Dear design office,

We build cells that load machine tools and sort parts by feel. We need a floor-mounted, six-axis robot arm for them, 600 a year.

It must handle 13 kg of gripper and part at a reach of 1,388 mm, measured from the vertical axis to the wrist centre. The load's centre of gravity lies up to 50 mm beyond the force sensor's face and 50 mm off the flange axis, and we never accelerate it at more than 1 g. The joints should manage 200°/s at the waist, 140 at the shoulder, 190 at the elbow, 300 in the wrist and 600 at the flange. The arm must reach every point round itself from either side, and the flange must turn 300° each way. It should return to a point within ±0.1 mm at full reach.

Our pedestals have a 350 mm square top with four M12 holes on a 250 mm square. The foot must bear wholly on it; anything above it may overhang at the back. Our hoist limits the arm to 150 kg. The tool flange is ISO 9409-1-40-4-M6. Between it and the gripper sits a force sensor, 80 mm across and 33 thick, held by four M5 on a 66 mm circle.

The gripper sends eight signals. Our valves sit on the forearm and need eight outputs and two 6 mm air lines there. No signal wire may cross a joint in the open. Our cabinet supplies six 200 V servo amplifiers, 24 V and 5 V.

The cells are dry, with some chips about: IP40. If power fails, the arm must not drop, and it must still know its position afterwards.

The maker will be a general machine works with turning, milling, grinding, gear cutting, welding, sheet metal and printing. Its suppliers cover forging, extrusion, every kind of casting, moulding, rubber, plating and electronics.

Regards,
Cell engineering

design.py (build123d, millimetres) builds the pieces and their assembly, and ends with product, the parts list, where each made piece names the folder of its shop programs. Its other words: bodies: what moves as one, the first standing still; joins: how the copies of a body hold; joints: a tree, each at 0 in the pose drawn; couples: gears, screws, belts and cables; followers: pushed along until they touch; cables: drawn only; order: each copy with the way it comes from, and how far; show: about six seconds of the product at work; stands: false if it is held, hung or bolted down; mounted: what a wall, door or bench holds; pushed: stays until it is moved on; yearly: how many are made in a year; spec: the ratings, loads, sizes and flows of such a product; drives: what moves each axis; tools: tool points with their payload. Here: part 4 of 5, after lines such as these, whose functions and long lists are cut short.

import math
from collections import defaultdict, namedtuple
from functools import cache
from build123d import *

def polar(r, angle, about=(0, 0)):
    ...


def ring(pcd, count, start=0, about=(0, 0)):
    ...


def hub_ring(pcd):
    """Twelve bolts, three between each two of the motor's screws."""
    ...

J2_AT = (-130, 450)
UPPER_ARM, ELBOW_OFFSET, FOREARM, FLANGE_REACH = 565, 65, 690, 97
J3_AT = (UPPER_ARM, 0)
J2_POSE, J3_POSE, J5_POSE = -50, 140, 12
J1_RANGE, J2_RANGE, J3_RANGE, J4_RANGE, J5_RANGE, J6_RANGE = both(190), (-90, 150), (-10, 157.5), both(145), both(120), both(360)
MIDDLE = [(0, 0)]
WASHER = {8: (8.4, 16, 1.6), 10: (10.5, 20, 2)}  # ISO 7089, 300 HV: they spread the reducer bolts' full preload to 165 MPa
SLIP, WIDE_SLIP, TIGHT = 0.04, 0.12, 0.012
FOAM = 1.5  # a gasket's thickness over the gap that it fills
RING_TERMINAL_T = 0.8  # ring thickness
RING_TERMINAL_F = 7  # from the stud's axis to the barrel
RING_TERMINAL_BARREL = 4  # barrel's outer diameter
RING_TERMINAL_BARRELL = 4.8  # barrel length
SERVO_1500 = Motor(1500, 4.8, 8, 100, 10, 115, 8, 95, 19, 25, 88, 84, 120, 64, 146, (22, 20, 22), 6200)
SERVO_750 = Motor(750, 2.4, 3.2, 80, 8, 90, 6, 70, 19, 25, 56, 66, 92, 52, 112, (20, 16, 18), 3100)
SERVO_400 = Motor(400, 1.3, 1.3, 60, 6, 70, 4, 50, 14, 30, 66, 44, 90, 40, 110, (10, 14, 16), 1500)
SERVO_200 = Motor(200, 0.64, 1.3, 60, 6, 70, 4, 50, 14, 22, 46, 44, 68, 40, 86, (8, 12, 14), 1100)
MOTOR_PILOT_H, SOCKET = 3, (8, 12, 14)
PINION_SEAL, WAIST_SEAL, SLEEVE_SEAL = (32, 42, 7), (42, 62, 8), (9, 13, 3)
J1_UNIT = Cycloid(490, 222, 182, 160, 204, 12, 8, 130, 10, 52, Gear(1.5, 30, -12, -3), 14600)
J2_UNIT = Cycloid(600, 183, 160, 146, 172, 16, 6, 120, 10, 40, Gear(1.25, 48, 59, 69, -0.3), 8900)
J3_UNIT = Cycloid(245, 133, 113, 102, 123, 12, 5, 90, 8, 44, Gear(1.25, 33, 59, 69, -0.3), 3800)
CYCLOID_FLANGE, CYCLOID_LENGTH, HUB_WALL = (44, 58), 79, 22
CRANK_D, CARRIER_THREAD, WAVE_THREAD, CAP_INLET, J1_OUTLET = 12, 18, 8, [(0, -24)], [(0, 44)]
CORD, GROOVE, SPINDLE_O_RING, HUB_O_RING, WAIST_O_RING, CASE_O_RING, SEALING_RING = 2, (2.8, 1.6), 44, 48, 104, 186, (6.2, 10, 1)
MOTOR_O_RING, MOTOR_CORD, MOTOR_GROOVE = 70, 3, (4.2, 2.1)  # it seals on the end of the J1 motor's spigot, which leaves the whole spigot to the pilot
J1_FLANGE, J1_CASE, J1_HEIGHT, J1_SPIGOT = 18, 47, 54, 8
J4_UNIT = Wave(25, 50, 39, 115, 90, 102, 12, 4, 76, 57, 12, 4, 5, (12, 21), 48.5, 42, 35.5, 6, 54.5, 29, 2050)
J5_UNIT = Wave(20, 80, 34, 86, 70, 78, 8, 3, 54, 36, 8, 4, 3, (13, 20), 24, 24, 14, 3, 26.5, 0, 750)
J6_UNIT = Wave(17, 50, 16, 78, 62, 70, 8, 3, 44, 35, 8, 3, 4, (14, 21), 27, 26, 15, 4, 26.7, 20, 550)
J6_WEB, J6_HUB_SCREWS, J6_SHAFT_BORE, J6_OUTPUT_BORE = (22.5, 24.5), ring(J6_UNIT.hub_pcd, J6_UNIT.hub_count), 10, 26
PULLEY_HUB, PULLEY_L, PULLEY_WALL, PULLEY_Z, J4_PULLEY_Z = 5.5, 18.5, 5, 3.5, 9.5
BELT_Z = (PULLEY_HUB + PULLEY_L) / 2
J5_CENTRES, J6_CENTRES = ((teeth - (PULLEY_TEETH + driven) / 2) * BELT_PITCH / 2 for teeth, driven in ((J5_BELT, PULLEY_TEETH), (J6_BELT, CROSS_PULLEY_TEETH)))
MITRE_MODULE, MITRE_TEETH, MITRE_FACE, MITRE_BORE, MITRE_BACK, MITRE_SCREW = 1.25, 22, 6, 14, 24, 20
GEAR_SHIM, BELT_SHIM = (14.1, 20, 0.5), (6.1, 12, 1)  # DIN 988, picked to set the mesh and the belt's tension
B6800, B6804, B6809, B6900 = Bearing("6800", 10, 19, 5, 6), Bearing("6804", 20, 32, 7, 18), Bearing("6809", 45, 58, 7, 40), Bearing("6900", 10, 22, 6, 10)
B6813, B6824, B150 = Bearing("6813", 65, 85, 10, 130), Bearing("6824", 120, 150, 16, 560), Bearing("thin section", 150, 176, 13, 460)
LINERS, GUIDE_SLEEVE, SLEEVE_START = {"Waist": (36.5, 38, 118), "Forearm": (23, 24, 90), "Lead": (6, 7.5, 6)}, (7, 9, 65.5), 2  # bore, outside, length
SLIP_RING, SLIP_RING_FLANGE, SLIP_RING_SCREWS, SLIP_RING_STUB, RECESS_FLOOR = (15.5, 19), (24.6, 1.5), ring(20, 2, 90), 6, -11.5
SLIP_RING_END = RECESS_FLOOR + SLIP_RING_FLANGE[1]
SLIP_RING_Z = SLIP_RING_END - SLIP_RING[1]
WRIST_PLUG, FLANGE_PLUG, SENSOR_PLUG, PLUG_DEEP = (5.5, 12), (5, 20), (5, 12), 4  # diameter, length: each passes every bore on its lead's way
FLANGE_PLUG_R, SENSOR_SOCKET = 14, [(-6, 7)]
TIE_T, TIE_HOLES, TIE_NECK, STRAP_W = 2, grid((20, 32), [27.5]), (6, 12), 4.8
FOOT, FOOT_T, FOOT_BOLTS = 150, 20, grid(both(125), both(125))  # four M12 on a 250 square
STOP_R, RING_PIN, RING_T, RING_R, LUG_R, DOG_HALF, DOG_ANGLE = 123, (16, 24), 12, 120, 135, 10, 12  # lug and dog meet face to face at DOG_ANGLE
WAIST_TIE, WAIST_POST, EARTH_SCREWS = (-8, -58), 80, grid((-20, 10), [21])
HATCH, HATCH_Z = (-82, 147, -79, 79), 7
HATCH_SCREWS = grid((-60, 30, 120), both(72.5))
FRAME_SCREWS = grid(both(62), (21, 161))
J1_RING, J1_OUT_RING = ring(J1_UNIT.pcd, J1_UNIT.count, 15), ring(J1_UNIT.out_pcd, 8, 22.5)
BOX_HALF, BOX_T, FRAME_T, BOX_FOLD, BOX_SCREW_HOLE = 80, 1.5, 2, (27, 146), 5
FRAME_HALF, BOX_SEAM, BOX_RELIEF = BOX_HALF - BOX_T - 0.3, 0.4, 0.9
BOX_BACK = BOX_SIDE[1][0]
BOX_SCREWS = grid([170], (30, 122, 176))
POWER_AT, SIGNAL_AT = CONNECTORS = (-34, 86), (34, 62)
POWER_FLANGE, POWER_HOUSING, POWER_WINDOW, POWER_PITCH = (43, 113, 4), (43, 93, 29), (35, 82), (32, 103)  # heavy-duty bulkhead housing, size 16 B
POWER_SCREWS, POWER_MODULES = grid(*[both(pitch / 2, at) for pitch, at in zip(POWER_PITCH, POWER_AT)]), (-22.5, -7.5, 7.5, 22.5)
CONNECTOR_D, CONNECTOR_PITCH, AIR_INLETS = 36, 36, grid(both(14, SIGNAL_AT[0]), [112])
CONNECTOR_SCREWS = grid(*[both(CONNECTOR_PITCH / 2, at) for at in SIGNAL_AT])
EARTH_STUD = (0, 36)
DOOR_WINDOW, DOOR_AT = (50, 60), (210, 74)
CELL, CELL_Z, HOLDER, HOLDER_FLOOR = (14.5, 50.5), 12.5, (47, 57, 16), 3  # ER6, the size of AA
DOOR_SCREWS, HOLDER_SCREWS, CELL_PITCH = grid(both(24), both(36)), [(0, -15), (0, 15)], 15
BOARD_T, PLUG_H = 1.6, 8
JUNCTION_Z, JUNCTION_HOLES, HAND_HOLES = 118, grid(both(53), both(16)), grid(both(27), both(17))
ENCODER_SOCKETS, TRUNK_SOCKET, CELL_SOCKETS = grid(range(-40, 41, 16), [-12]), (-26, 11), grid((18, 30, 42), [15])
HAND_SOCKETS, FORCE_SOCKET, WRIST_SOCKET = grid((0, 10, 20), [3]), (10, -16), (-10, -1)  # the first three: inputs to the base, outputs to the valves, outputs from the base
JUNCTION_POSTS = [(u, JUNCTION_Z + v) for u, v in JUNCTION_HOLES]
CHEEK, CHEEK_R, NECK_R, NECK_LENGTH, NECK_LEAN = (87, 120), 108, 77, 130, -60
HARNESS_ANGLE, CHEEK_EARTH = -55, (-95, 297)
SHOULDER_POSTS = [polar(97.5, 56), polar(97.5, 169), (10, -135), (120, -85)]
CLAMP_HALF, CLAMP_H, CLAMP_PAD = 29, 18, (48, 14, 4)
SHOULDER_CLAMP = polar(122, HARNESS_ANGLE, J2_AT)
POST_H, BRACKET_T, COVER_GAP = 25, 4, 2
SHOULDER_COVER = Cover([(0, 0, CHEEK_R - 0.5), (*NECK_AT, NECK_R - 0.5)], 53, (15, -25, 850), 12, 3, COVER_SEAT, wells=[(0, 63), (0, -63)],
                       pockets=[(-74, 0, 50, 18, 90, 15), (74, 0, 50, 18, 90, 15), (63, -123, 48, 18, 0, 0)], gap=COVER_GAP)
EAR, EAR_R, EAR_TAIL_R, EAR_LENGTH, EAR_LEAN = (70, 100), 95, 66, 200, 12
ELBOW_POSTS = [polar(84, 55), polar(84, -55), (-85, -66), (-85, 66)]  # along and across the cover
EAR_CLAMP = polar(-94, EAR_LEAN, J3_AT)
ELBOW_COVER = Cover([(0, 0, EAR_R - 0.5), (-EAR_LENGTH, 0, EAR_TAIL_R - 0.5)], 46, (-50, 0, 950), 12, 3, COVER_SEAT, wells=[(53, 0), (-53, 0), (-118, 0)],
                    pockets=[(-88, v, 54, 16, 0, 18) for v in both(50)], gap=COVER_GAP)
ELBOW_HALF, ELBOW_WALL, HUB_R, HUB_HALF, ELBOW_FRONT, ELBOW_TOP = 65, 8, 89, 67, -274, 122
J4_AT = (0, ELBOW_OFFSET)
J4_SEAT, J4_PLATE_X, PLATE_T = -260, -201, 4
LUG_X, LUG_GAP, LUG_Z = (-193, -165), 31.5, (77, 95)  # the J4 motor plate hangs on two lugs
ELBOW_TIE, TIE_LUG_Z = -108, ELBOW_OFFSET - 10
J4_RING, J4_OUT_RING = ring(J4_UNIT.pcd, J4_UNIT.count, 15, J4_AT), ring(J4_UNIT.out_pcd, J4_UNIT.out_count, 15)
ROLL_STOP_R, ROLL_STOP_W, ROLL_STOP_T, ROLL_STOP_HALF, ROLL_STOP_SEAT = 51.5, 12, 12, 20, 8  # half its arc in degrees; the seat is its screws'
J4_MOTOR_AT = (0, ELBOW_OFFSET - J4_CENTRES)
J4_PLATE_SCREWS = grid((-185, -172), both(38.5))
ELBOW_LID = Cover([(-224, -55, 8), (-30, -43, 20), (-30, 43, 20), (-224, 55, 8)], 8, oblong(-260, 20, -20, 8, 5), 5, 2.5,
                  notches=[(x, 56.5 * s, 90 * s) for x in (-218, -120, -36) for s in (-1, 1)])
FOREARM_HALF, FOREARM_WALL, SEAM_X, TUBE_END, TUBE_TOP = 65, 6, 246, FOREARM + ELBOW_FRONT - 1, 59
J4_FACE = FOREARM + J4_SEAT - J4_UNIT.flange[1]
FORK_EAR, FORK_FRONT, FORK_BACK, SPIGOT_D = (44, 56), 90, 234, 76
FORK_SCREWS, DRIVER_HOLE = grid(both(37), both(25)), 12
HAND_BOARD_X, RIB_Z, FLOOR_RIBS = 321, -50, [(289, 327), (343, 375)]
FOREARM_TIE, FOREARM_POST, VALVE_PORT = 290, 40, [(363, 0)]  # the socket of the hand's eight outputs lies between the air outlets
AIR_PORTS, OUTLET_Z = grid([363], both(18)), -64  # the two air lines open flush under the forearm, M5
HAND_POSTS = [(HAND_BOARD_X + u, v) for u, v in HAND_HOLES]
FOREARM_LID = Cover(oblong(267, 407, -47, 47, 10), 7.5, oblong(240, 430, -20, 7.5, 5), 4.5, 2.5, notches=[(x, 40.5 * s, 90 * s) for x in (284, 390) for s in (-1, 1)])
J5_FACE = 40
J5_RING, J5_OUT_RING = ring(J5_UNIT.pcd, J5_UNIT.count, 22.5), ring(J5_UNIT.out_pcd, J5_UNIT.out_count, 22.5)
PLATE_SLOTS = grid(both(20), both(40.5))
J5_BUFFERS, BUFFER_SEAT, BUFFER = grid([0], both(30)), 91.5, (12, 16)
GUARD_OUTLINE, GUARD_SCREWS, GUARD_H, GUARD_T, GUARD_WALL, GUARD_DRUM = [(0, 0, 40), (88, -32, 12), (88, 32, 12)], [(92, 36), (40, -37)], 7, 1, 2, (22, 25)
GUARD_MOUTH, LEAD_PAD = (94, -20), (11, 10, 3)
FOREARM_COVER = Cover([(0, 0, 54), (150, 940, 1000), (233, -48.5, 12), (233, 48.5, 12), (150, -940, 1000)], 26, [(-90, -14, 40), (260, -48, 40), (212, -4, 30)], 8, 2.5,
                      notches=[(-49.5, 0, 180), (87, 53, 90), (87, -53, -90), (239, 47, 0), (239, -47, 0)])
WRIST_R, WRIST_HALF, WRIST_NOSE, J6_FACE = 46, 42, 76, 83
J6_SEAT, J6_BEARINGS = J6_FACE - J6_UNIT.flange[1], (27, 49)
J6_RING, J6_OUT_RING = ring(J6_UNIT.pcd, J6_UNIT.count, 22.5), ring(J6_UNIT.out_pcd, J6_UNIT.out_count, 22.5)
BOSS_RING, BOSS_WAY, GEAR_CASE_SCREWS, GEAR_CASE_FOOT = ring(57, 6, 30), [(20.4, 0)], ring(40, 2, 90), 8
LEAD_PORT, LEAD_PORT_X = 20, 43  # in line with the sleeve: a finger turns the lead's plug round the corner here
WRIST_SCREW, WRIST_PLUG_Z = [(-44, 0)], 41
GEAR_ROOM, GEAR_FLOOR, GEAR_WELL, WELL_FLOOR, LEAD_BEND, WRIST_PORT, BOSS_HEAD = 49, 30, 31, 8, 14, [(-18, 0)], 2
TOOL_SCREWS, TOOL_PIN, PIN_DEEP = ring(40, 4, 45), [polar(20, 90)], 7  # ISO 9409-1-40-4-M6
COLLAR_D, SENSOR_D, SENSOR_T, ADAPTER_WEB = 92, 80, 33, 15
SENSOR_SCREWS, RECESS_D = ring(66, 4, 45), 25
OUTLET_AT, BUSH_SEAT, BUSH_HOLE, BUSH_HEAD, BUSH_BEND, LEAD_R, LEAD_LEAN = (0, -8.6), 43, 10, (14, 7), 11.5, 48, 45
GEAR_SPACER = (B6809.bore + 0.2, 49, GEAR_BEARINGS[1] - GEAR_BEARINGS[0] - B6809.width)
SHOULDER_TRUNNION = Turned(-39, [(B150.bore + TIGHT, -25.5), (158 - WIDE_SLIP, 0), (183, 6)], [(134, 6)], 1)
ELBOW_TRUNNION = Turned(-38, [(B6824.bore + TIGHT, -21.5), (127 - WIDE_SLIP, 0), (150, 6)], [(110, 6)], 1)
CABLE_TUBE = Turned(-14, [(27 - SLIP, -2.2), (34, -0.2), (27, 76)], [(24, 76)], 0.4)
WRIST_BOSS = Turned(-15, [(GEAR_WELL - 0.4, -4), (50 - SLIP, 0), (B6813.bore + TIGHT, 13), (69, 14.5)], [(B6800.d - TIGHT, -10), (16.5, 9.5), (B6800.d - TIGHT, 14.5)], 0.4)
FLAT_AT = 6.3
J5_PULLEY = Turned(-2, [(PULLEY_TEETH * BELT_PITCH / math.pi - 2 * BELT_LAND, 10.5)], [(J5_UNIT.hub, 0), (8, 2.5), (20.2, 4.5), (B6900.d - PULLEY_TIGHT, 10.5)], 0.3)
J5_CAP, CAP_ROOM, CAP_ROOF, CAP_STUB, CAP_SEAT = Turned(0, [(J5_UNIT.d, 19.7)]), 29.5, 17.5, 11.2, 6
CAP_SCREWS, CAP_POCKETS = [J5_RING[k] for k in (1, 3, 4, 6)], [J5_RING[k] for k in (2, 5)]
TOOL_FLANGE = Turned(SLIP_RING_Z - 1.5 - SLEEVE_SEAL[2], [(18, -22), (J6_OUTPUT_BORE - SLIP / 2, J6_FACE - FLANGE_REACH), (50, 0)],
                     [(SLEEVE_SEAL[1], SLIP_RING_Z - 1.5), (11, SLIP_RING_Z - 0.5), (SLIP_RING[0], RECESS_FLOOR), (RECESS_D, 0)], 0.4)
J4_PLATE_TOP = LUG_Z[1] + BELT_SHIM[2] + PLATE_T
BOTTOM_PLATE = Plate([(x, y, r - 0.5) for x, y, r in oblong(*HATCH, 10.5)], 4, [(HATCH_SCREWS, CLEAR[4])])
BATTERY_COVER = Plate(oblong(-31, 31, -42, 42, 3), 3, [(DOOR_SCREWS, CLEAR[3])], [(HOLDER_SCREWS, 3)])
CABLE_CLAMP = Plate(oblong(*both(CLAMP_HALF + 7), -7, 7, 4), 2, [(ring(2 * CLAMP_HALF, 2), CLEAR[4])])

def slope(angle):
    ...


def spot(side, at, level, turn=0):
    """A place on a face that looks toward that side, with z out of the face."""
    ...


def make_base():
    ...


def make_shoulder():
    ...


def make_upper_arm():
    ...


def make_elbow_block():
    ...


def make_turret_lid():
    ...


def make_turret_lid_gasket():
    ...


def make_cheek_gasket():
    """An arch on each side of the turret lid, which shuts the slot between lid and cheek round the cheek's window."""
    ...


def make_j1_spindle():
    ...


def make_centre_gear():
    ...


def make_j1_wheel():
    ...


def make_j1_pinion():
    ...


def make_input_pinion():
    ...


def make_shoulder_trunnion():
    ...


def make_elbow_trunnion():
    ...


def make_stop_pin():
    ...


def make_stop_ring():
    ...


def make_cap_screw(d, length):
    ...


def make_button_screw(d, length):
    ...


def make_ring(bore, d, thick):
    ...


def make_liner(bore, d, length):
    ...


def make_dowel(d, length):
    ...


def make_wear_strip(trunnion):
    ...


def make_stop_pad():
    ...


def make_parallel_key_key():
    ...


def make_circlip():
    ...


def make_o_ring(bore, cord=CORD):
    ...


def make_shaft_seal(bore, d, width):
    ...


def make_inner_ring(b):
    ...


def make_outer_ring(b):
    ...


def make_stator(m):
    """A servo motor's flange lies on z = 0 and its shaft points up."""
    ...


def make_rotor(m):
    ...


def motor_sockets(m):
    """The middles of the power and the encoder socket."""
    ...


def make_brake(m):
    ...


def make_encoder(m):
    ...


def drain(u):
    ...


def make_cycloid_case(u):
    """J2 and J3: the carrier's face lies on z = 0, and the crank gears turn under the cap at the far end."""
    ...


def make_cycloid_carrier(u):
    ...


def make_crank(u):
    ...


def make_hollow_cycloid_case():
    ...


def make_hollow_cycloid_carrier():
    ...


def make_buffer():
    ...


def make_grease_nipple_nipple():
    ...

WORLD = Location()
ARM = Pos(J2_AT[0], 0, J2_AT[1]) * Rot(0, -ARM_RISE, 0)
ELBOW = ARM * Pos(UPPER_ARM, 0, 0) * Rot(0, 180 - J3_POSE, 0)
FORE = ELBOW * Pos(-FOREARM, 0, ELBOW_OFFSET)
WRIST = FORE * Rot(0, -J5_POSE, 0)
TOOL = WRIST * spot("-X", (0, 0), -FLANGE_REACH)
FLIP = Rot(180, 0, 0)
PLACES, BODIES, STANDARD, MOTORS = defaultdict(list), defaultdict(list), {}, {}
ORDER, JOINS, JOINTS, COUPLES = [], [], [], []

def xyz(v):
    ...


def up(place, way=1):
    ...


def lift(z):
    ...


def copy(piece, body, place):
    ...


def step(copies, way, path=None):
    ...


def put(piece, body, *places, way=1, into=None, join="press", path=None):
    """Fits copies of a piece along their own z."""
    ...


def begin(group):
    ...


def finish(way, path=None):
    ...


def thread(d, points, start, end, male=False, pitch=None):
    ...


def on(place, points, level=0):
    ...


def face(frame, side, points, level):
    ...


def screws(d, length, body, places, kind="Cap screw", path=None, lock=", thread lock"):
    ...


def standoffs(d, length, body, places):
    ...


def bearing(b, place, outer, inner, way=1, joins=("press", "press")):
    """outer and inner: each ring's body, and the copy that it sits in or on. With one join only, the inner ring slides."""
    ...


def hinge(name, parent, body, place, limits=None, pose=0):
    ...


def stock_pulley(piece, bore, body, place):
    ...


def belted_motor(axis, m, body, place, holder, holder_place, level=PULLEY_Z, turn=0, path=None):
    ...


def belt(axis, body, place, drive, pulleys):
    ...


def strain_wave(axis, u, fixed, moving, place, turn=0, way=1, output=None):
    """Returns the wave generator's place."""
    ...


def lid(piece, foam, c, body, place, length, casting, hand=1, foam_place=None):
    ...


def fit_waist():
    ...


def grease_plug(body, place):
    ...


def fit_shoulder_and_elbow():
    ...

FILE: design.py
def fit_forearm():
    unit = FORE * spot("+X", (0, 0), J4_FACE)
    hinge("J4", "elbow", "forearm", unit * lift(6) * FLIP, J4_RANGE)
    place = ELBOW * spot("-X", J4_MOTOR_AT, J4_PLATE_X + PLATE_T, 180)
    put("Belt shim", "elbow", *on(ELBOW, J4_PLATE_SCREWS, LUG_Z[1]))
    small = belted_motor("J4", SERVO_400, "elbow", place, "J4 motor plate", ELBOW * spot("+X", (0, 0), J4_PLATE_X), J4_PULLEY_Z, 90, [[0, 0, 2], [5, 0, 0], [0, 0, 200]])
    begin("J4 reducer")
    shaft = strain_wave("J4", J4_UNIT, "elbow", "forearm", unit, 90) * lift(J4_UNIT.end)
    large = put("J4 pulley", "J4 input", shaft)
    screws(3, 10, "J4 input", on(shaft, ring(J4_UNIT.hub_pcd, J4_UNIT.hub_count), 5))
    finish(up(unit, -1))
    screws(4, 16, "elbow", face(ELBOW, "-X", J4_RING[1:-1], J4_SEAT - 9))
    put("Roll stop", "elbow", ELBOW * spot("-X", J4_AT, J4_SEAT - 9))
    screws(4, 25, "elbow", face(ELBOW, "-X", [J4_RING[0], J4_RING[-1]], J4_SEAT - 9 - ROLL_STOP_SEAT))
    belt("J4", "elbow", ELBOW * spot("+X", J4_AT, J4_PLATE_X + PLATE_T - J4_PULLEY_Z - BELT_Z, -90), "J4 input", [small, large])  # it lies in the open, under the lid
    screws(6, 16, "elbow", on(ELBOW, J4_PLATE_SCREWS, J4_PLATE_TOP))  # they draw the motor down onto its shims, and the belt taut
    begin("forearm tube")
    tube = put("Forearm tube", "forearm", FORE)
    put("Forearm liner", "forearm", unit * lift(CABLE_TUBE.start), into=put("Cable tube", "forearm", unit, into=tube, join="glue"), join="glue")
    finish(up(unit, -1))
    screws(4, 16, "forearm", face(FORE, "-X", J4_OUT_RING, J4_FACE - 10))
    step([copy("Wrist fork", "forearm", FORE)], up(unit, -1))
    put("Buffer", "forearm", *face(FORE, "-X", J5_BUFFERS, BUFFER_SEAT))
    screws(6, 25, "forearm", face(FORE, "-X", FORK_SCREWS, FORK_BACK))
    put("Hole plug", "forearm", *face(FORE, "-X", FORK_SCREWS, FORK_FRONT + 6), into="Wrist fork-1")


def mitre_gear(body, shaft, on_shaft):
    put("Gear shim", body, shaft * lift(MITRE_BACK), way=-1)
    name = put("Mitre gear", body, shaft, way=-1, into=on_shaft, join="glue")
    screws(3, 4, body, [shaft * spot("+X", (0, MITRE_SCREW), FLAT_AT + 4)], "Set screw")
    return name


def fit_wrist():
    across, half_tooth = WRIST * spot("-Y", (0, 0), 0), 180 / MITRE_TEETH
    hinge("J5", "forearm", "wrist", across, J5_RANGE, J5_POSE)
    hinge("J6", "wrist", "flange", TOOL * lift(-20), J6_RANGE)
    housing = copy("Wrist housing", "wrist", WRIST)
    step([housing], [-1, 0, 0])
    shaft = strain_wave("J5", J5_UNIT, "forearm", "wrist", FORE * spot("+Y", (0, 0), J5_FACE), output=WRIST * spot("+Y", (0, 0), J5_FACE)) * lift(J5_UNIT.end)
    screws(3, 14, "forearm", face(FORE, "+Y", [at for at in J5_RING if at not in CAP_SCREWS], J5_FACE + J5_UNIT.flange[1]))
    screws(4, 16, "wrist", face(WRIST, "-Y", J5_OUT_RING, J5_FACE - 10))
    bend_pulley = put("J5 pulley", "J5 input", shaft)
    screws(3, 6, "J5 input", on(shaft, ring(J5_UNIT.hub_pcd, J5_UNIT.hub_count), J5_PULLEY.inside[1][1]), "Button screw")
    bearing(B6900, shaft * lift(J5_PULLEY.inside[2][1]), ("J5 input", bend_pulley), ("forearm", "J5 cap-1"), joins=["press"])
    put("Gear case", "wrist", across)
    screws(3, 14, "wrist", on(across, GEAR_CASE_SCREWS, GEAR_CASE_FOOT - GEAR_FLOOR))
    begin("J6 shaft")
    along = WRIST * spot("-X", (0, 0), 0, half_tooth + J5_POSE)
    hollow = put("J6 shaft", "J6 input", along)
    for z, way in zip(J6_BEARINGS, (-1, 1)):
        bearing(B6804, along * lift(z), ("wrist", housing), ("J6 input", hollow), way)
    driven = mitre_gear("J6 input", along, hollow)
    finish(up(along))
    generator = strain_wave("J6", J6_UNIT, "wrist", "flange", TOOL * lift(J6_FACE - FLANGE_REACH) * FLIP, -half_tooth - J5_POSE, -1)
    screws(3, 12, "wrist", face(WRIST, "-X", J6_RING, J6_UNIT.flange[0] - J6_FACE))
    screws(2.5, 8, "J6 input", on(generator * FLIP, J6_HUB_SCREWS, -J6_WEB[0]))
    begin("wrist boss")
    boss, cross = put("Wrist boss", "wrist", across * lift(WRIST_HALF)), FORE * spot("-Y", (0, 0), 0)
    put("Lead liner", "wrist", *on(across, BOSS_WAY, WRIST_HALF - 4), into=boss, join="glue")
    bearing(B6813, across * lift(WRIST_HALF + 3), ("forearm", "Wrist fork-1"), ("wrist", boss), -1)
    begin("cross shaft")  # its bare gear end stands on the anvil, and a sleeve drives the inner ring down to the shoulder
    spindle = put("Cross shaft", "cross shaft", cross)
    bearing(B6800, across * lift(WRIST_HALF + WRIST_BOSS.start), ("wrist", boss), ("cross shaft", spindle))
    finish(up(across, -1))  # into the boss by a sleeve on the outer ring
    bearing(B6800, across * lift(WRIST_HALF + WRIST_BOSS.inside[1][1]), ("wrist", boss), ("cross shaft", spindle))  # by both rings at once, with shaft and boss on a stepped anvil
    driver = mitre_gear("cross shaft", cross, spindle)
    finish(up(across))
    hinge("cross shaft", "wrist", "cross shaft", across * lift(WRIST_HALF))
    COUPLES.append({"follows": "cross shaft", "drive": "J6 input", "ratio": 1, "between": [driver, driven]})
    screws(3, 20, "wrist", on(across, BOSS_RING, WRIST_HALF + 14.5 - BOSS_HEAD), "Button screw")
    fit_flange()
    put("Lead pad", "forearm", *on(cross, [GUARD_MOUTH], FORK_EAR[1] + LEAD_PAD[2]), into="Wrist fork-1", join="glue")  # the lead's bow is laid on the ear, and the guard clamps it on this pad
    put("Lead guard", "forearm", cross * lift(FORK_EAR[1]))
    screws(3, 14, "forearm", on(cross, GUARD_SCREWS, FORK_EAR[1] + GUARD_H + GUARD_T))
    put("Spacer", "cross shaft", cross * lift(WRIST_HALF + 14.5))
    begin("cross pulley")
    roll_pulley = stock_pulley("Cross pulley", B6800.bore, "cross shaft", cross * lift(FORK_EAR[1] + PULLEY_Z))
    finish(up(across))
    for side, s in (("+Z", 1), ("-Z", -1)):  # the gear case is filled through one, and vents through the other
        grease_plug("wrist", *face(WRIST, side, WRIST_PORT, s * WRIST_PLUG_Z))
    screws(6, 8, "wrist", on(WRIST, WRIST_SCREW, WRIST_PLUG_Z), "Button screw", lock="")
    for axis, side, s, span, clock, drive, pulley in (("J5", "+Y", 1, J5_CENTRES, -90, "J5 input", bend_pulley), ("J6", "-Y", -1, J6_CENTRES, 0, "cross shaft", roll_pulley)):
        seat = FORE * spot(side, (span, 0), s * FORK_EAR[1])
        small = belted_motor(axis, SERVO_200, "forearm", seat * Rot(0, 0, clock), "Wrist motor plate", seat)
        belt(axis, "forearm", seat * Pos(-span, 0, PULLEY_Z + BELT_Z), drive, [small, pulley])  # before the plate's screws: J6's passes a flange only with the motor slid in beyond its slots
        screws(4, 12, "forearm", on(seat, PLATE_SLOTS, PLATE_T))
    cap = FORE * spot("+Y", (0, 0), J5_FACE + J5_UNIT.flange[1])
    put("J5 cap", "forearm", cap)
    screws(3, 20, "forearm", on(cap, CAP_SCREWS, CAP_SEAT))


def fit_flange():
    """The wrist lead is pushed, plug first, from the open ear through the boss, turned at the port, and pushed on through the sleeve until it stands out of the flange."""
    put("Guide sleeve", "wrist", TOOL * lift(SLEEVE_START - FLANGE_REACH) * Rot(0, 0, 90))  # it stands still in the spinning shaft, so J6 twists no lead
    begin("tool flange")
    flange = put("Tool flange", "flange", TOOL)
    put("Sleeve seal", "flange", TOOL * lift(TOOL_FLANGE.inside[0][1]) * FLIP, into=flange)
    put("Dowel", "flange", *on(TOOL, TOOL_PIN, -PIN_DEEP), into=flange)
    finish(up(TOOL))
    screws(3, 12, "flange", on(TOOL, J6_OUT_RING, -7))
    begin("slip ring")  # it is plugged in front of the flange; to change it, 45 of the bow's 65 of slack are drawn out with it
    slip_ring = [copy(f"Slip ring {part}", body, TOOL * lift(SLIP_RING_Z)) for part, body in (("case", "flange"), ("rotor", "wrist"))]
    step(slip_ring, up(TOOL))
    put("Wrist lead plug", "wrist", TOOL * lift(SLIP_RING_Z - SLIP_RING_STUB + PLUG_DEEP) * FLIP, into=slip_ring[1])
    finish(up(TOOL))
    screws(2.5, 8, "flange", on(TOOL, SLIP_RING_SCREWS, SLIP_RING_END))
    for side, s in (("+X", 1), ("-X", -1)):  # the sockets, on the slip ring's tails, go into the rim from inside, and the hand leads' plugs from outside
        put("Flange plug", "flange", TOOL * spot(side, OUTLET_AT, s * FLANGE_PLUG_R), into=flange)
    put("Port plug", "wrist", WRIST * spot("+X", (0, 0), LEAD_PORT_X), into="Wrist housing-1", path=[xyz(Plane(WRIST).x_dir * 15), [0, 0, 120]])


def fit_sensor():
    put("Sensor adapter", "flange", TOOL)
    screws(6, 16, "flange", on(TOOL, TOOL_SCREWS, 8.5))
    for side, s, turn in (("+X", 1, 90 - LEAD_LEAN), ("-X", -1, -90 - LEAD_LEAN)):
        put("Lead bush", "flange", TOOL * spot(side, OUTLET_AT, s * BUSH_SEAT, turn), into="Sensor adapter-1")
    begin("force sensor")
    sensor = put("Force sensor", "flange", TOOL * lift(ADAPTER_WEB))
    put("Sensor plug", "flange", TOOL * Pos(*SENSOR_SOCKET[0], ADAPTER_WEB + PLUG_DEEP) * FLIP, into=sensor)
    finish(up(TOOL))
    screws(5, 16, "flange", on(TOOL, SENSOR_SCREWS, ADAPTER_WEB + 8))


JUNCTION = spot("+X", (0, JUNCTION_Z), FOOT + FRAME_T + 10)
HAND = FORE * Pos(HAND_BOARD_X, 0, RIB_Z + 10)
EARTHS = [*[spot("+X", at, FOOT + FRAME_T, 90) for at in EARTH_SCREWS], spot("-Y", CHEEK_EARTH, -CHEEK[1]), spot("-X", EARTH_STUD, BOX_BACK - BOX_T, -90)]


def fit_board(piece, body, place, holes, sockets):
    begin(piece.lower())
    board = put(piece, body, place)
    for name, points, turn in sockets:
        put(name, body, *[p * Rot(0, 0, turn) for p in on(place, points, BOARD_T)], into=board, join="solder")
    finish(up(place))
    screws(3, 6, body, on(place, holes, BOARD_T), "Button screw")


def tie(name, body, place, post=0):
    if post:
        standoffs(4, post, body, on(place, TIE_HOLES))
    bracket = put("Tie bracket", body, place * lift(post))
    screws(4, 8, body, on(place, TIE_HOLES, post + TIE_T), "Button screw")
    ORDER.append({"put": [copy(f"{name} tie", body, place * spot("+X", (0, post), 0))], "in_place": "tied"})
    JOINS.append([BODIES[body][-1], bracket, "tie"])


def fit_electrics():
    """The harness is drawn on from the shoulder, and is tied or clamped once on each link, with J1 to J4 at mid travel. Every line unplugs at both ends."""
    begin("box frame")
    frame = put("Box frame", "base", spot("+X", (0, 0), FOOT))
    put("Board post", "base", *face(WORLD, "+X", JUNCTION_POSTS, FOOT), way=-1, into=frame)
    for side, s in (("-Y", 1), ("+Y", -1)):
        put("Clinch nut M4", "base", *face(WORLD, side, BOX_SCREWS, s * (FRAME_HALF - FRAME_T)), into=frame, path=[[0, -10 * s, 0], [40, 0, 0]])
    finish([1, 0, 0])
    for body, place in zip(("base", "base", "shoulder"), EARTHS):
        put("Earth terminal", body, place)
        screws(4, 10 if body == "base" else 8, body, [place * lift(RING_TERMINAL_T)], "Button screw")
    screws(5, 12, "base", face(WORLD, "+X", FRAME_SCREWS, FOOT + FRAME_T))
    fit_board("Junction board", "base", JUNCTION, JUNCTION_HOLES, [("Encoder plug", ENCODER_SOCKETS, 0), ("Signal plug", [TRUNK_SOCKET], 0), ("Cell plug", CELL_SOCKETS, 0)])
    put("Valve socket", "forearm", *face(FORE, "-Z", VALVE_PORT, OUTLET_Z), path=[[0, 0, -40], [0, -200, 0]])
    put("Panel nut", "forearm", *on(FORE, VALVE_PORT, RIB_Z))
    standoffs(3, 10, "forearm", on(FORE, HAND_POSTS, RIB_Z))
    fit_board("Hand board", "forearm", HAND, HAND_HOLES, [("Hand plug", HAND_SOCKETS, 90), ("Force plug", [FORCE_SOCKET], 0), ("Signal plug", [WRIST_SOCKET], 90)])
    put("Air fitting", "forearm", *on(FORE, AIR_PORTS, RIB_Z))
    tie("Elbow", "elbow", ELBOW * Pos(ELBOW_TIE, 0, TIE_LUG_Z))
    tie("Forearm", "forearm", FORE * Pos(FOREARM_TIE, 0, RIB_Z), FOREARM_POST)
    for body, place in (("shoulder", spot("-Y", SHOULDER_CLAMP, -CHEEK[1], HARNESS_ANGLE + 90)), ("upper arm", ARM * spot("-Y", EAR_CLAMP, -EAR[1], EAR_LEAN + 90))):
        standoffs(4, CLAMP_H, body, on(place, ring(2 * CLAMP_HALF, 2)))
        begin(f"{body} clamp")
        put("Clamp pad", body, place * lift(CLAMP_H), way=-1, into=put("Cable clamp", body, place * lift(CLAMP_H)), join="glue")
        finish(up(place))
        screws(4, 8, body, on(place, ring(2 * CLAMP_HALF, 2), CLAMP_H + CABLE_CLAMP.thickness), "Button screw")
    begin("connector box")
    box = put("Connector box", "base", WORLD)
    put("Clinch nut M4", "base", *face(WORLD, "-X", POWER_SCREWS, BOX_BACK - BOX_T), into=box)
    put("Clinch nut M3", "base", *face(WORLD, "-X", CONNECTOR_SCREWS, BOX_BACK - BOX_T), into=box)
    put("Clinch nut M3", "base", *on(spot("+Y", DOOR_AT, BOX_T - BOX_HALF), DOOR_SCREWS), into=box, path=[[0, 10, 0], [-120, 0, 0]])
    put("Earth stud", "base", EARTHS[3] * lift(-BOX_T), way=-1, into=box)
    put("Earth terminal", "base", EARTHS[3])
    put("Earth nut", "base", EARTHS[3] * lift(RING_TERMINAL_T))
    for name, place in zip(("Power connector", "Signal connector"), face(WORLD, "+X", CONNECTORS, BOX_BACK)):
        put(name, "base", place)
    screws(4, 10, "base", face(WORLD, "+X", POWER_SCREWS, BOX_BACK + POWER_FLANGE[2]), "Button screw")
    screws(3, 6, "base", face(WORLD, "+X", CONNECTOR_SCREWS, BOX_BACK + 3), "Button screw")
    put("Air union", "base", *face(WORLD, "+X", AIR_INLETS, BOX_BACK))
    put("Panel nut", "base", *face(WORLD, "-X", AIR_INLETS, BOX_BACK - BOX_T))
    door = spot("-Y", DOOR_AT, -BOX_HALF)
    begin("battery cover")  # the cells lie between spring contacts, and come out with the cover on the slack of the holder's leads
    put("Battery cover", "base", door)
    holder = put("Cell holder", "base", door * FLIP)
    screws(3, 6, "base", on(door * FLIP, HOLDER_SCREWS, HOLDER_FLOOR), "Button screw")
    cells = [copy("Backup cell", "base", door * FLIP * spot("+Y", (k * CELL_PITCH, CELL_Z), -CELL[1] / 2)) for k in (-1, 0, 1)]
    step(cells, up(door, -1))
    JOINS.extend([cell, holder, "snap"] for cell in cells)
    finish(up(door))
    screws(3, 6, "base", on(door, DOOR_SCREWS, BATTERY_COVER.thickness), "Button screw", lock="")
    finish([1, 0, 0])  # the holder's leads are plugged to the open board with the box's other leads, and stay so
    for side, s in (("+Y", 1), ("-Y", -1)):
        screws(4, 6, "base", face(WORLD, side, BOX_SCREWS, s * BOX_HALF), "Button screw")
    put("Bottom plate", "base", lift(HATCH_Z) * FLIP)
    screws(4, 10, "base", face(WORLD, "-Z", HATCH_SCREWS, HATCH_Z - BOTTOM_PLATE.thickness), "Button screw")

def fit_covers():
    joints = (("shoulder", Pos(J2_AT[0], 0, J2_AT[1]), 0, CHEEK[1], SHOULDER_POSTS, SHOULDER_COVER, "Shoulder", "Shoulder-1"),
              ("upper arm", ARM * Pos(UPPER_ARM, 0, 0), EAR_LEAN, EAR[1], ELBOW_POSTS, ELBOW_COVER, "Elbow", "Upper arm-1"))
    for side, s, which in (("-Y", -1, "Near"), ("+Y", 1, "Far")):
        for body, frame, lean, half, posts, c, name, casting in joints:
            seat = frame * spot(side, (0, 0), s * half, -s * lean)
            feet = [(u, -s * v) for u, v in posts]
            standoffs(4, POST_H, body, on(seat, feet))
            put(f"{name} cover bracket", body, seat * lift(POST_H) * (lift(BRACKET_T) * FLIP if s > 0 else WORLD), way=-s)
            screws(4, 10, body, on(seat, feet, POST_H + BRACKET_T), "Button screw")
            lid(f"{which} shoulder cover" if c is SHOULDER_COVER else "Elbow cover", f"{name} gasket", c, body, seat, 8, casting, -s, seat * lift(FOAM * c.gap) * FLIP if s > 0 else seat)
        lid("Forearm cover", "Forearm gasket", FOREARM_COVER, "forearm", FORE * spot(side, (0, 0), s * FORK_EAR[1]), 10, "Wrist fork-1")
    lid("Elbow lid", "Elbow lid gasket", ELBOW_LID, "elbow", ELBOW * lift(ELBOW_TOP), 10, "Elbow block-1")
    lid("Forearm lid", "Forearm lid gasket", FOREARM_LID, "forearm", FORE * lift(TUBE_TOP), 10, "Forearm tube-1")
    for piece, at in LEAD_ENDS:
        put(piece, "flange", Pos(at) * FLIP)


LEAD_ENDS = [("Lead plug", (-553, -20, 720)), ("Hand lead plug", (-570, -20, 628)), ("Lead plug", (-522, 60, 700))]
for stage in (fit_waist, fit_shoulder_and_elbow, fit_forearm, fit_wrist, fit_sensor, fit_electrics, fit_covers):
    stage()


# ================================================================ Harness
# Each line's diameter, and its place across and through the oval bundle. The nine that go through J4 are its core.
LINES = {"air 1": (6, -5.6, 0), "air 2": (6, 5.6, 0), "J5 power": (5, 2.5, 4.6), "J6 power": (5, -2.5, 4.6), "J6 encoder": (4, 0, -0.7),
         "hand": (4, -6.1, -5.1), "valves": (4, -2, -4.3), "J5 encoder": (4, 2, -4.3), "force": (4, 6.1, -5.1),
         "J4 power": (6, 10, 4.3), "J4 encoder": (4, 9.6, -7), "J3 power": (7.5, 12.3, -2), "J3 encoder": (4, 15.2, 3.2),
         "J2 power": (9, -13, 1.3), "J2 encoder": (4, -10.2, -4.6), "earth": (2.4, -13.5, -4.6)}
BEND, LEAST_BEND = 3.3, 27  # a corner's radius in diameters, and in millimetres where there is room
Station = namedtuple("Station", "body at through")


def seen(frame, *at):
    return (frame * Pos(*at)).position


def station(body, frame, at, through):
    return Station(body, seen(frame, *at), seen(frame, *through) - frame.position)


def beside(body, frame, about, r, angle, y, through):
    """A station under a cover, where the bundle lies flat on the link's side."""
    x, z = polar(r, angle, about)
    return station(body, frame, (x, y, z), (0, through, 0))


def round_motor(body, frame, r, angle, y, through):
    """A station of the slack loop inside a joint's barrel."""
    (x, z), (u, w) = polar(r, angle), polar(through, angle)
    return station(body, frame, (x, y, z), (u, 0, w))


# J1 twists the 600 from the waist tie to the shoulder's clamp.
TO_SHOULDER = [station("base", WORLD, (176, -55, 62), (0, -1, 0)), station("base", WORLD, (105, -60, 55), (0, -1, 0)), station("base", WORLD, (-78, WAIST_TIE[1], 54), (0, -1, 0)),
               station("base", WORLD, (-88, 25, 51), (0, 1, 0)), station("base", WORLD, (0, 0, 87), (0, 1, 0)),
               station("shoulder", WORLD, (0, 0, 308), (0, 1, 0)), station("shoulder", WORLD, (-32, -76, 304), (0, 0, 1))]
UP_THE_CHEEK = [station("shoulder", WORLD, (-34, -135, 298), (0, 1, 0)), beside("shoulder", WORLD, J2_AT, 124, HARNESS_ANGLE, -127, 1), beside("shoulder", WORLD, J2_AT, 108, HARNESS_ANGLE, -128, 1)]
# At J2 and J3 the bundle winds away round the motor, turns, and comes back: a loop that unrolls as the joint turns.
J2_LOOP = [beside("shoulder", WORLD, J2_AT, 52, -78, -133, 1), round_motor("shoulder", ARM, 51, -142, -85, 1), round_motor("upper arm", ARM, 74, -187, -44, 1),
           round_motor("upper arm", ARM, 88, -188, 8, 1), round_motor("upper arm", ARM, 85, -130, 10, 1), round_motor("upper arm", ARM, 82, -72, 10, 1)]
TO_ELBOW = [station("upper arm", ARM, (170, 0, -50), (0, 0, -1)), station("upper arm", ARM, (240, 0, -48), (0, -1, -1)), station("upper arm", ARM, (310, 0, -47), (0, -1, 0)),
            station("upper arm", ARM, (385, 0, -46), (0, -1, 0)), station("upper arm", ARM, (385, -110, -44), (0, -1, 0)),
            beside("upper arm", ARM, J3_AT, 112, 180 + EAR_LEAN, -109, -1), beside("upper arm", ARM, J3_AT, 84, 180 + EAR_LEAN, -109, -1)]
J3_LOOP = [beside("upper arm", ARM, J3_AT, 42, 208, -117, -1), round_motor("upper arm", ELBOW, 40, 264, -69, -1), round_motor("elbow", ELBOW, 51, 299, -41, -1),
           round_motor("elbow", ELBOW, 74, 280, 4, -1), round_motor("elbow", ELBOW, 68, 225, 0, -1), round_motor("elbow", ELBOW, 69, 178, 8, -1)]
# J4 twists the 295 between its two ties, which hang in a bow. The leads through it are robot torsion cable, for 900 degrees a metre each way.
TO_FOREARM = [station("elbow", ELBOW, (-62, 0, ELBOW_OFFSET), (0, 0, 1)), station("elbow", ELBOW, (ELBOW_TIE - 10, 0, ELBOW_OFFSET), (0, 0, 1)),
              station("elbow", ELBOW, (-152, 0, ELBOW_OFFSET + 13), (0, 0, 1)), station("elbow", ELBOW, (-188, 0, ELBOW_OFFSET), (0, 0, 1)),
              station("forearm", FORE, (FOREARM_TIE, 0, 0), (0, 0, 1))]
LEGS = (TO_SHOULDER, UP_THE_CHEEK + J2_LOOP, TO_ELBOW + J3_LOOP, TO_FOREARM)
# One lead of 14 cores carries the hand's inputs and the force sensor's line. It passes under the wrist's motors, and lies in the lead guard in a bow from which J5 draws.
LEAD_Y = -FORK_EAR[1] - GUARD_H + 2.6
TO_WRIST = [(255, -11, -21), (236, -13, -23), (201, -28, -35), (165, -42, -32), (120, LEAD_Y, GUARD_MOUTH[1]),
            *[(x, LEAD_Y, z) for x, z in ((82, GUARD_MOUTH[1]), (86, 37), (51, 37), (52, 5))]]


def along(stations, u, v):
    """The corners of a line that keeps its place in a bundle."""
    ways, corners = [(b.at - a.at).normalized() for a, b in zip(stations, stations[1:])], []
    for (body, at, through), before, after in zip(stations, ways[:1] + ways, ways + ways[-1:]):
        heading, inward = (before + after).normalized(), after - before
        across = through.cross(heading).normalized()
        aside, lean = across * u + heading.cross(across) * v, heading.dot(before)
        corners.append((body, at + aside + inward * (aside.dot(inward) / (4 * lean * (1 + lean)))))
    return corners


def bundle(line, legs):
    return along(sum(LEGS, []), *LINES[line][1:])[:sum(map(len, LEGS[:legs]))]


def way(body, frame, *points):
    return [(body, seen(frame, *at)) for at in points]


def plugged(axis, encoder, side, reach):
    """The last stretch into a motor's plug, from that side of it."""
    m, body, place, _ = MOTORS[axis]
    side, size = Vector(side), Vector(SOCKET if encoder else m.plug)
    end = motor_sockets(m)[encoder] + side * abs(side.dot(size)) / 2 + Vector(side.Z * size.X / 5, 0, 0)
    return way(body, place, end + side * reach, end)


def cable(d, corners, finish_name="black rubber"):
    """Rounds each corner as widely as its neighbours allow."""
    legs = [b[1] - a[1] for a, b in zip(corners, corners[1:])]
    turns = [0] + [slope(a.get_angle(b) / 2) for a, b in zip(legs, legs[1:])] + [0]
    through = [[corners[0][0], xyz(corners[0][1]), xyz(legs[0].normalized())]]
    for k, (body, at) in enumerate(corners[1:-1], 1):
        radius = min(max(BEND * d, LEAST_BEND * (body in ("base", "shoulder", "upper arm", "elbow"))), *(0.97 * legs[n].length / max(turns[n] + turns[n + 1], 0.01) for n in (k - 1, k)))
        before, after, back = legs[k - 1].normalized(), legs[k].normalized(), radius * turns[k]
        if back < 1:
            through.append([body, xyz(at), xyz((before * legs[k - 1].length + after * legs[k].length).normalized())])
        else:
            crown = [body, xyz(at + (after - before).normalized() * (math.hypot(radius, back) - radius)), xyz((before + after).normalized())]
            through += [[body, xyz(at - before * back), xyz(before)], *[crown] * (turns[k] > 0.7), [body, xyz(at + after * back), xyz(after)]]
    return {"d": d, "finish": finish_name, "through": through + [[corners[-1][0], xyz(corners[-1][1]), xyz(legs[-1].normalized())]]}


def in_box(*points):
    return way("base", WORLD, *points)


def in_tube(*points):
    return way("forearm", FORE, *points)


def leave(connector, y, z, reach):
    at = CONNECTORS[connector][0] + y, CONNECTORS[connector][1] + z
    return in_box((BOX_BACK - 14, *at), (BOX_BACK - 14 - reach, *at))


def rise(body, board, at, height):
    return way(body, board, (*at, BOARD_T + PLUG_H), (*at, height))


def crimped(body, place, reach):
    return way(body, place, *[(RING_TERMINAL_F + RING_TERMINAL_BARRELL + u, 0, RING_TERMINAL_BARREL / 2) for u in (reach, 0)])


def trunk():
    """Each line of the bundle: its way out of the connector box, the number of legs that it runs in the bundle, and its way to its plug."""
    def encoder(k, height, at):
        return rise("base", JUNCTION, ENCODER_SOCKETS[k], height) + in_box(at)

    def air(k, reach, *points):
        return in_box((BOX_BACK - 18, *AIR_INLETS[k]), (BOX_BACK - 18 - reach, *AIR_INLETS[k]), *points)

    def port(k, z):
        return in_tube((*AIR_PORTS[k], z), (*AIR_PORTS[k], RIB_Z + 18))

    def board(at, height):
        return rise("forearm", HAND, at, height)[::-1]

    return {
        "J2 power": (leave(0, -12, 6, 6) + in_box((197, -52, 82)), 2, way("upper arm", ARM, (74, 18, -40)) + plugged("J2", 0, (0, 0, 1), 40)),
        "J3 power": (leave(0, -11, -9, 12) + in_box((201, -45, 66)), 3, way("elbow", ELBOW, (-36, -19, 42)) + plugged("J3", 0, (0, 0, 1), 30)),
        "J4 power": (leave(0, -12, -25, 13) + in_box((190, -56, 58)), 3, way("elbow", ELBOW, (-78, -7, 34)) + plugged("J4", 0, (0, 1, 0), 34)),
        "J5 power": (leave(0, -6, -24, 36) + in_box((186, -42, 62)), 4, in_tube((250, -2, 8), (226, -1, 28)) + plugged("J5", 0, (0, 1, 0), 40)),
        "J6 power": (leave(0, -12, -19, 4) + in_box((189, -57, 65)), 4, plugged("J6", 0, (1, 0, 0), 22)),
        "J2 encoder": (encoder(0, 24, (184, -43, 82)), 2, way("upper arm", ARM, (58, 8, -36), (54, -52, -22)) + plugged("J2", 1, (0, 1, 0), 18)),
        "J3 encoder": (encoder(4, 59, (185, -51, 47)), 3, way("elbow", ELBOW, (-42, -22, 24), (-24, -36, 42)) + plugged("J3", 1, (0, -1, 0), 18)),
        "J4 encoder": (encoder(3, 23, (186, -20, 66)), 3, way("elbow", ELBOW, (-70, -20, 36)) + plugged("J4", 1, (0, 1, 0), 22)),
        "J5 encoder": (encoder(2, 52, (175, -20, 71)), 4, in_tube((262, -8, -4), (240, -10, 26), (175, -6, 27)) + plugged("J5", 1, (0, 1, 0), 10)),
        "J6 encoder": (encoder(1, 31, (176, -34, 75)), 4, in_tube((270, 0, -1)) + plugged("J6", 1, (1, 0, 0), 16)),
        "hand": (leave(1, -11, 4, 12) + in_box((169, -5, 71)), 4, in_tube((272, 6, -5), (282, 37, -3), (303, 27, 0)) + board(HAND_SOCKETS[0], 17)),
        "valves": (leave(1, -11, -7, 4) + in_box((173, -6, 57)), 4, in_tube((272, 2, -4), (278, 22, -14), (323, 41, -25)) + board(HAND_SOCKETS[2], 27)),
        "force": (leave(1, -11, -1, 6) + in_box((183, -5, 74)), 4, in_tube((272, -6, -5), (284, -42, -8), (305, -22, -14)) + board(FORCE_SOCKET, 20)),
        "air 1": (air(0, 21, (210, -2, 97), (197, -32, 76)), 4, in_tube((268, 6, 0), (273, 49, -2), (326, 36, -12)) + port(1, -13)),
        "air 2": (air(1, 9, (182, 4, 110), (181, -33, 68)), 4, in_tube((268, -6, 0), (273, -50, -12), (332, -28, -14)) + port(0, -10))}


def short_leads():
    """The lines that stay out of the bundle, but for an earth lead that runs in its first leg: each one's diameter and corners."""
    def cell(k, z, height):
        """A loop under the box's roof lets the cover come 90 out of its window."""
        x, y, low, (u, v) = DOOR_AT[0] + (k - 1) * CELL_PITCH, HOLDER[2] - BOX_HALF, DOOR_AT[1] + HOLDER[1] / 2 - 1.5, CELL_SOCKETS[k]
        return in_box((x, y, low), (x, y + 9, low), (x, y + 9, z)) + way("base", JUNCTION, (-y, z - JUNCTION_Z, height), (-y, v, height)) + rise("base", JUNCTION, (u, v), height)[::-1]

    def to_slip_ring():
        x, cut = BOSS_WAY[0][0], 9.5
        return (in_tube(*TO_WRIST) + way("wrist", WRIST, (x + cut, LEAD_Y, 0), (x, LEAD_Y + cut, 0), (x, -cut, 0), (x - cut, 0, 0))
                + way("wrist", TOOL, (0, 0, SLIP_RING_Z - SLIP_RING_STUB + PLUG_DEEP - WRIST_PLUG[1])))

    def to_rim(s):
        return way("flange", TOOL, (2 * s, 0, SLIP_RING_END), (5 * s, *OUTLET_AT), (FLANGE_PLUG_R * s, *OUTLET_AT))

    def from_rim(s, v=0):
        """Through a bush, and round the collar to its front edge."""
        (y, z), (dz, dy) = OUTLET_AT, polar(1, LEAD_LEAN)
        bend = [(0, FLANGE_PLUG_R + FLANGE_PLUG[1]), *[polar(BUSH_BEND + 0.4, angle, (BUSH_BEND, LEAD_R - BUSH_BEND)) for angle in (165, 135, 105)], (18, LEAD_R - 0.5)]
        corners = [(r, y + u * dy, z + u * dz) for u, r in bend] + [(*polar(LEAD_R + 1.3, 36), 20)]
        return way("flange", TOOL, *[(s * x, s * y + v, z - v) for x, y, z in corners])

    def hang(k):
        x, y, z = LEAD_ENDS[k][1]
        return way("flange", WORLD, (x, y, z + 25), (x, y, z))

    return [
        (9, leave(0, 12, 21, 13) + in_box((198, 1, 99)) + plugged("J1", 0, (0, -1, 0), 40)),
        (4, rise("base", JUNCTION, ENCODER_SOCKETS[5], 40) + in_box((168, 48, 71), (130, 58, 38)) + plugged("J1", 1, (0, -1, 0), 18)),
        (7, leave(1, -10, 10, 25) + in_box((201, -8, 92)) + rise("base", JUNCTION, TRUNK_SOCKET, 27)[::-1]),
        (2, cell(0, 166, 36)),
        (2, cell(1, 162, 30)),
        (2, cell(2, 158, 24)),
        (2.4, leave(0, 4, -36, 45) + crimped("base", EARTHS[0], 22)),
        (2.4, crimped("base", EARTHS[1], 33)[::-1] + crimped("base", EARTHS[3], 18)),
        (2.4, leave(0, -4, 36, 3) + bundle("earth", 1) + way("shoulder", WORLD, (-58, -126, 297)) + crimped("shoulder", EARTHS[2], 14)),
        (4, rise("forearm", HAND, HAND_SOCKETS[1], 39) + in_tube((*VALVE_PORT[0], -30), (*VALVE_PORT[0], OUTLET_Z + 20))),
        (5, rise("forearm", HAND, WRIST_SOCKET, 29) + to_slip_ring()),
        (2, way("flange", TOOL, (-4, 4, SLIP_RING_END), (9, 9, -4), (9, -9, -3), (-9, -9, -2), (*SENSOR_SOCKET[0], -1), (*SENSOR_SOCKET[0], ADAPTER_WEB + PLUG_DEEP - SENSOR_PLUG[1]))),
        (2.5, to_rim(-1)),
        (2.5, to_rim(1)),
        (3.5, from_rim(-1) + way("flange", TOOL, (-20, -52, 32), (12, -58, 44), (30, -20, 66)) + hang(1)),
        (2, from_rim(1, 0.7) + way("flange", TOOL, (30, 44, 32)) + hang(2)),
        (2, from_rim(1, -0.7) + way("flange", TOOL, (26, 44, 36)) + hang(0))]


def harness():
    return ([cable(d, corners) for d, corners in short_leads()]
            + [cable(LINES[line][0], start + bundle(line, legs) + end, "blue plastic" if "air" in line else "black rubber") for line, (start, legs, end) in trunk().items()])


def bought(what, material, finish_name, grams=None, threads=None, **more):
    return {"bought": what, "material": material, "finish": finish_name, **({"grams": round(grams)} if grams else {}), **({"threads": threads} if threads else {}), **more}


def drive_units():
    units = {}
    for m in (SERVO_1500, SERVO_750, SERVO_400, SERVO_200):
        what = f"AC servo motor {m.watts} W, 200 V, {m.torque} N m, 6000 rpm, with {m.holds} N m brake 24 V, shaft seal and absolute encoder"
        end = thread(5, MIDDLE, m.nose, m.nose - 16) if m.shaft == SERVO_1500.shaft else None
        for part, share, material, look, threads in (("stator", 0.55, "steel", "black paint", None), ("rotor", 0.22, "steel", "bright steel", end),
                                                     ("brake", 0.18, "steel", "dark grey paint", None), ("encoder", 0.05, "PBT", "#8a1c1c plastic", None)):
            units[f"Servo {m.watts} W {part}"] = bought(what, material, look, m.grams * share, threads)
    for axis, u in (("J1", J1_UNIT), ("J2", J2_UNIT), ("J3", J3_UNIT)):
        what = f"{'hollow ' * (u is J1_UNIT)}cycloidal reducer {u.torque} N m, {u.pins} pins, with preloaded angular main bearings"
        holes = (J1_OUT_RING, J1_HEIGHT, J1_HEIGHT - CARRIER_THREAD) if u is J1_UNIT else (hub_ring(u.out_pcd), 0, CARRIER_THREAD)
        case, carrier, crank = (share * u.grams for share in ((0.37, 0.606, 0.012) if u is J1_UNIT else (0.34, 0.61, 0.025)))
        units[f"{axis} reducer case"] = bought(what, "alloy steel", "grey steel", case, u is not J1_UNIT and thread(6, CAP_INLET, CYCLOID_LENGTH, 72) + thread(6, drain(u), CYCLOID_FLANGE[1], CYCLOID_FLANGE[1] - 9))
        units[f"{axis} reducer carrier"] = bought(what, "alloy steel", "bright steel", carrier, thread(u.out_screw, *holes))
        units[f"{axis} reducer crank"] = bought(what, "hardened steel", "bright steel", crank)
    for axis, u in (("J4", J4_UNIT), ("J5", J5_UNIT), ("J6", J6_UNIT)):
        what = f"strain wave reducer, {'hollow' if u.bore else 'flat'} unit size {u.size}, {u.ratio} to 1, {u.torque} N m, with crossed roller bearing"
        case, output = (share * u.grams for share in ((0.8, 0.16) if u is J6_UNIT else (0.72, 0.24)))
        units[f"{axis} reducer case"] = bought(what, "alloy steel", "grey steel", case)
        units[f"{axis} reducer output"] = bought(what, "bearing steel", "bright steel", output, thread(u.out_screw, ring(u.out_pcd, u.out_count, 180 / u.out_count), 0, WAVE_THREAD))
        units[f"{axis} wave generator"] = bought(what, "alloy steel", "bright steel", 0.04 * u.grams, u is not J6_UNIT and thread(3, ring(u.hub_pcd, u.hub_count), u.end, u.end - 6))
    for b in (B6800, B6804, B6809, B6900, B6813, B6824, B150):
        play = ", clearance C3" if b in (B6800, B6804, B6809, B6900) else ""  # these run fast, and their press fits take up play
        for which, share in (("outer", 0.65), ("inner", 0.35)):
            units[f"Bearing {b.name} {which} ring"] = bought(f"sealed ball bearing {b.name}, {b.bore} x {b.d} x {b.width}{play}", "bearing steel", "ground steel", b.grams * share)
    return units


if __name__ == "__main__":
    def placed(name, piece):
        return [place * piece for place in PLACES[name]]

    assembly = Compound(children=[
        *placed("Base", make_base()),  # Base
        *placed("Spindle O-ring", make_o_ring(SPINDLE_O_RING)),  # Spindle O-ring
        *placed("J1 spindle", make_j1_spindle()),  # J1 spindle
        *placed("Waist liner", make_liner(*LINERS["Waist"])),  # Waist liner
        *placed("Cap screw M4x12, thread lock", make_cap_screw(4, 12)),  # Cap screw M4x12, thread lock
        *placed("Centre gear", make_centre_gear()),  # Centre gear
        *placed("J1 wheel", make_j1_wheel()),  # J1 wheel
        *placed("Bearing 6809 outer ring", make_outer_ring(B6809)),  # Bearing 6809 outer ring
        *placed("Bearing 6809 inner ring", make_inner_ring(B6809)),  # Bearing 6809 inner ring
        *placed("Circlip", make_circlip()),  # Circlip
        *placed("Gear spacer", make_ring(*GEAR_SPACER)),  # Gear spacer
        *placed("Motor O-ring", make_o_ring(MOTOR_O_RING, MOTOR_CORD)),  # Motor O-ring
        *placed("Waist O-ring", make_o_ring(WAIST_O_RING)),  # Waist O-ring
        *placed("Servo 1500 W stator", make_stator(SERVO_1500)),  # Servo 1500 W stator
        *placed("Servo 1500 W brake", make_brake(SERVO_1500)),  # Servo 1500 W brake
        *placed("Servo 1500 W encoder", make_encoder(SERVO_1500)),  # Servo 1500 W encoder
        *placed("Servo 1500 W rotor", make_rotor(SERVO_1500)),  # Servo 1500 W rotor
        *placed("Key", make_parallel_key_key()),  # Key
        *placed("J1 pinion", make_j1_pinion()),  # J1 pinion
        *placed("Cap screw M5x16, thread lock", make_cap_screw(5, 16)),  # Cap screw M5x16, thread lock
        *placed("Cap screw M8x22, thread lock", make_cap_screw(8, 22)),  # Cap screw M8x22, thread lock
        *placed("Case O-ring", make_o_ring(CASE_O_RING)),  # Case O-ring
        *placed("J1 reducer case", make_hollow_cycloid_case()),  # J1 reducer case
        *placed("J1 reducer carrier", make_hollow_cycloid_carrier()),  # J1 reducer carrier
        *placed("J1 reducer crank", make_crank(J1_UNIT)),  # J1 reducer crank
        *placed("Cap screw M8x30, thread lock", make_cap_screw(8, 30)),  # Cap screw M8x30, thread lock
        *placed("Grease nipple", make_grease_nipple_nipple()),  # Grease nipple
        *placed("Sealing ring", make_ring(*SEALING_RING)),  # Sealing ring
        *placed("Button screw M6x8", make_button_screw(6, 8)),  # Button screw M6x8
        *placed("Stop pad", make_stop_pad()),  # Stop pad
        *placed("Stop ring", make_stop_ring()),  # Stop ring
        *placed("Ring pin", make_dowel(RING_PIN[0] + TIGHT, RING_PIN[1])),  # Ring pin
        *placed("Shoulder", make_shoulder()),  # Shoulder
        *placed("Waist seal", make_shaft_seal(*WAIST_SEAL)),  # Waist seal
        *placed("Washer M10", make_ring(*WASHER[10])),  # Washer M10
        *placed("Cap screw M10x30, thread lock", make_cap_screw(10, 30)),  # Cap screw M10x30, thread lock
        *placed("Turret lid gasket", make_turret_lid_gasket()),  # Turret lid gasket
        *placed("Turret lid", make_turret_lid()),  # Turret lid
        *placed("Cheek gasket", make_cheek_gasket()),  # Cheek gasket
        *placed("Cap screw M4x12, nylon patch", make_cap_screw(4, 12)),  # Cap screw M4x12, nylon patch
        *placed("Upper arm", make_upper_arm()),  # Upper arm
        *placed("Pinion seal", make_shaft_seal(*PINION_SEAL)),  # Pinion seal
        *placed("Bearing thin section outer ring", make_outer_ring(B150)),  # Bearing thin section outer ring
        *placed("Bearing thin section inner ring", make_inner_ring(B150)),  # Bearing thin section inner ring
        *placed("Stop pin", make_stop_pin()),  # Stop pin
        *placed("Hub O-ring", make_o_ring(HUB_O_RING)),  # Hub O-ring
        *placed("J2 reducer case", make_cycloid_case(J2_UNIT)),  # J2 reducer case
        *placed("J2 reducer carrier", make_cycloid_carrier(J2_UNIT)),  # J2 reducer carrier
        *placed("J2 reducer crank", make_crank(J2_UNIT)),  # J2 reducer crank
        *placed("Cap screw M6x25, thread lock", make_cap_screw(6, 25)),  # Cap screw M6x25, thread lock
        *placed("Cap screw M10x25, thread lock", make_cap_screw(10, 25)),  # Cap screw M10x25, thread lock
        *placed("Input pinion", make_input_pinion()),  # Input pinion
        *placed("Cap screw M5x80, thread lock", make_cap_screw(5, 80)),  # Cap screw M5x80, thread lock
        *placed("Shoulder trunnion", make_shoulder_trunnion()),  # Shoulder trunnion
        *placed("J2 wear strip", make_wear_strip(SHOULDER_TRUNNION)),  # J2 wear strip
        *placed("Cap screw M6x16, thread lock", make_cap_screw(6, 16)),  # Cap screw M6x16, thread lock
        *placed("Buffer", make_buffer()),  # Buffer
        *placed("Elbow block", make_elbow_block()),  # Elbow block
        *placed("Bearing 6824 outer ring", make_outer_ring(B6824)),  # Bearing 6824 outer ring
        *placed("Bearing 6824 inner ring", make_inner_ring(B6824)),  # Bearing 6824 inner ring
        *placed("J3 reducer case", make_cycloid_case(J3_UNIT)),  # J3 reducer case
        *placed("J3 reducer carrier", make_cycloid_carrier(J3_UNIT)),  # J3 reducer carrier
        *placed("J3 reducer crank", make_crank(J3_UNIT)),  # J3 reducer crank
        *placed("Cap screw M5x25, thread lock", make_cap_screw(5, 25)),  # Cap screw M5x25, thread lock
        *placed("Cap screw M8x25, thread lock", make_cap_screw(8, 25)),  # Cap screw M8x25, thread lock
        *placed("Servo 750 W stator", make_stator(SERVO_750)),  # Servo 750 W stator
        *placed("Servo 750 W brake", make_brake(SERVO_750)),  # Servo 750 W brake
        *placed("Servo 750 W encoder", make_encoder(SERVO_750)),  # Servo 750 W encoder
        *placed("Servo 750 W rotor", make_rotor(SERVO_750)),  # Servo 750 W rotor
        *placed("Cap screw M6x20, thread lock", make_cap_screw(6, 20)),  # Cap screw M6x20, thread lock
        *placed("Elbow trunnion", make_elbow_trunnion()),  # Elbow trunnion
        *placed("J3 wear strip", make_wear_strip(ELBOW_TRUNNION)),  # J3 wear strip
        *placed("Washer M8", make_ring(*WASHER[8])),  # Washer M8
        *placed("Belt shim", make_ring(*BELT_SHIM)),  # Belt shim
        *placed("Servo 400 W stator", make_stator(SERVO_400)),  # Servo 400 W stator
        *placed("Servo 400 W brake", make_brake(SERVO_400)),  # Servo 400 W brake
        *placed("Servo 400 W encoder", make_encoder(SERVO_400)),  # Servo 400 W encoder
        *placed("Servo 400 W rotor", make_rotor(SERVO_400)),  # Servo 400 W rotor
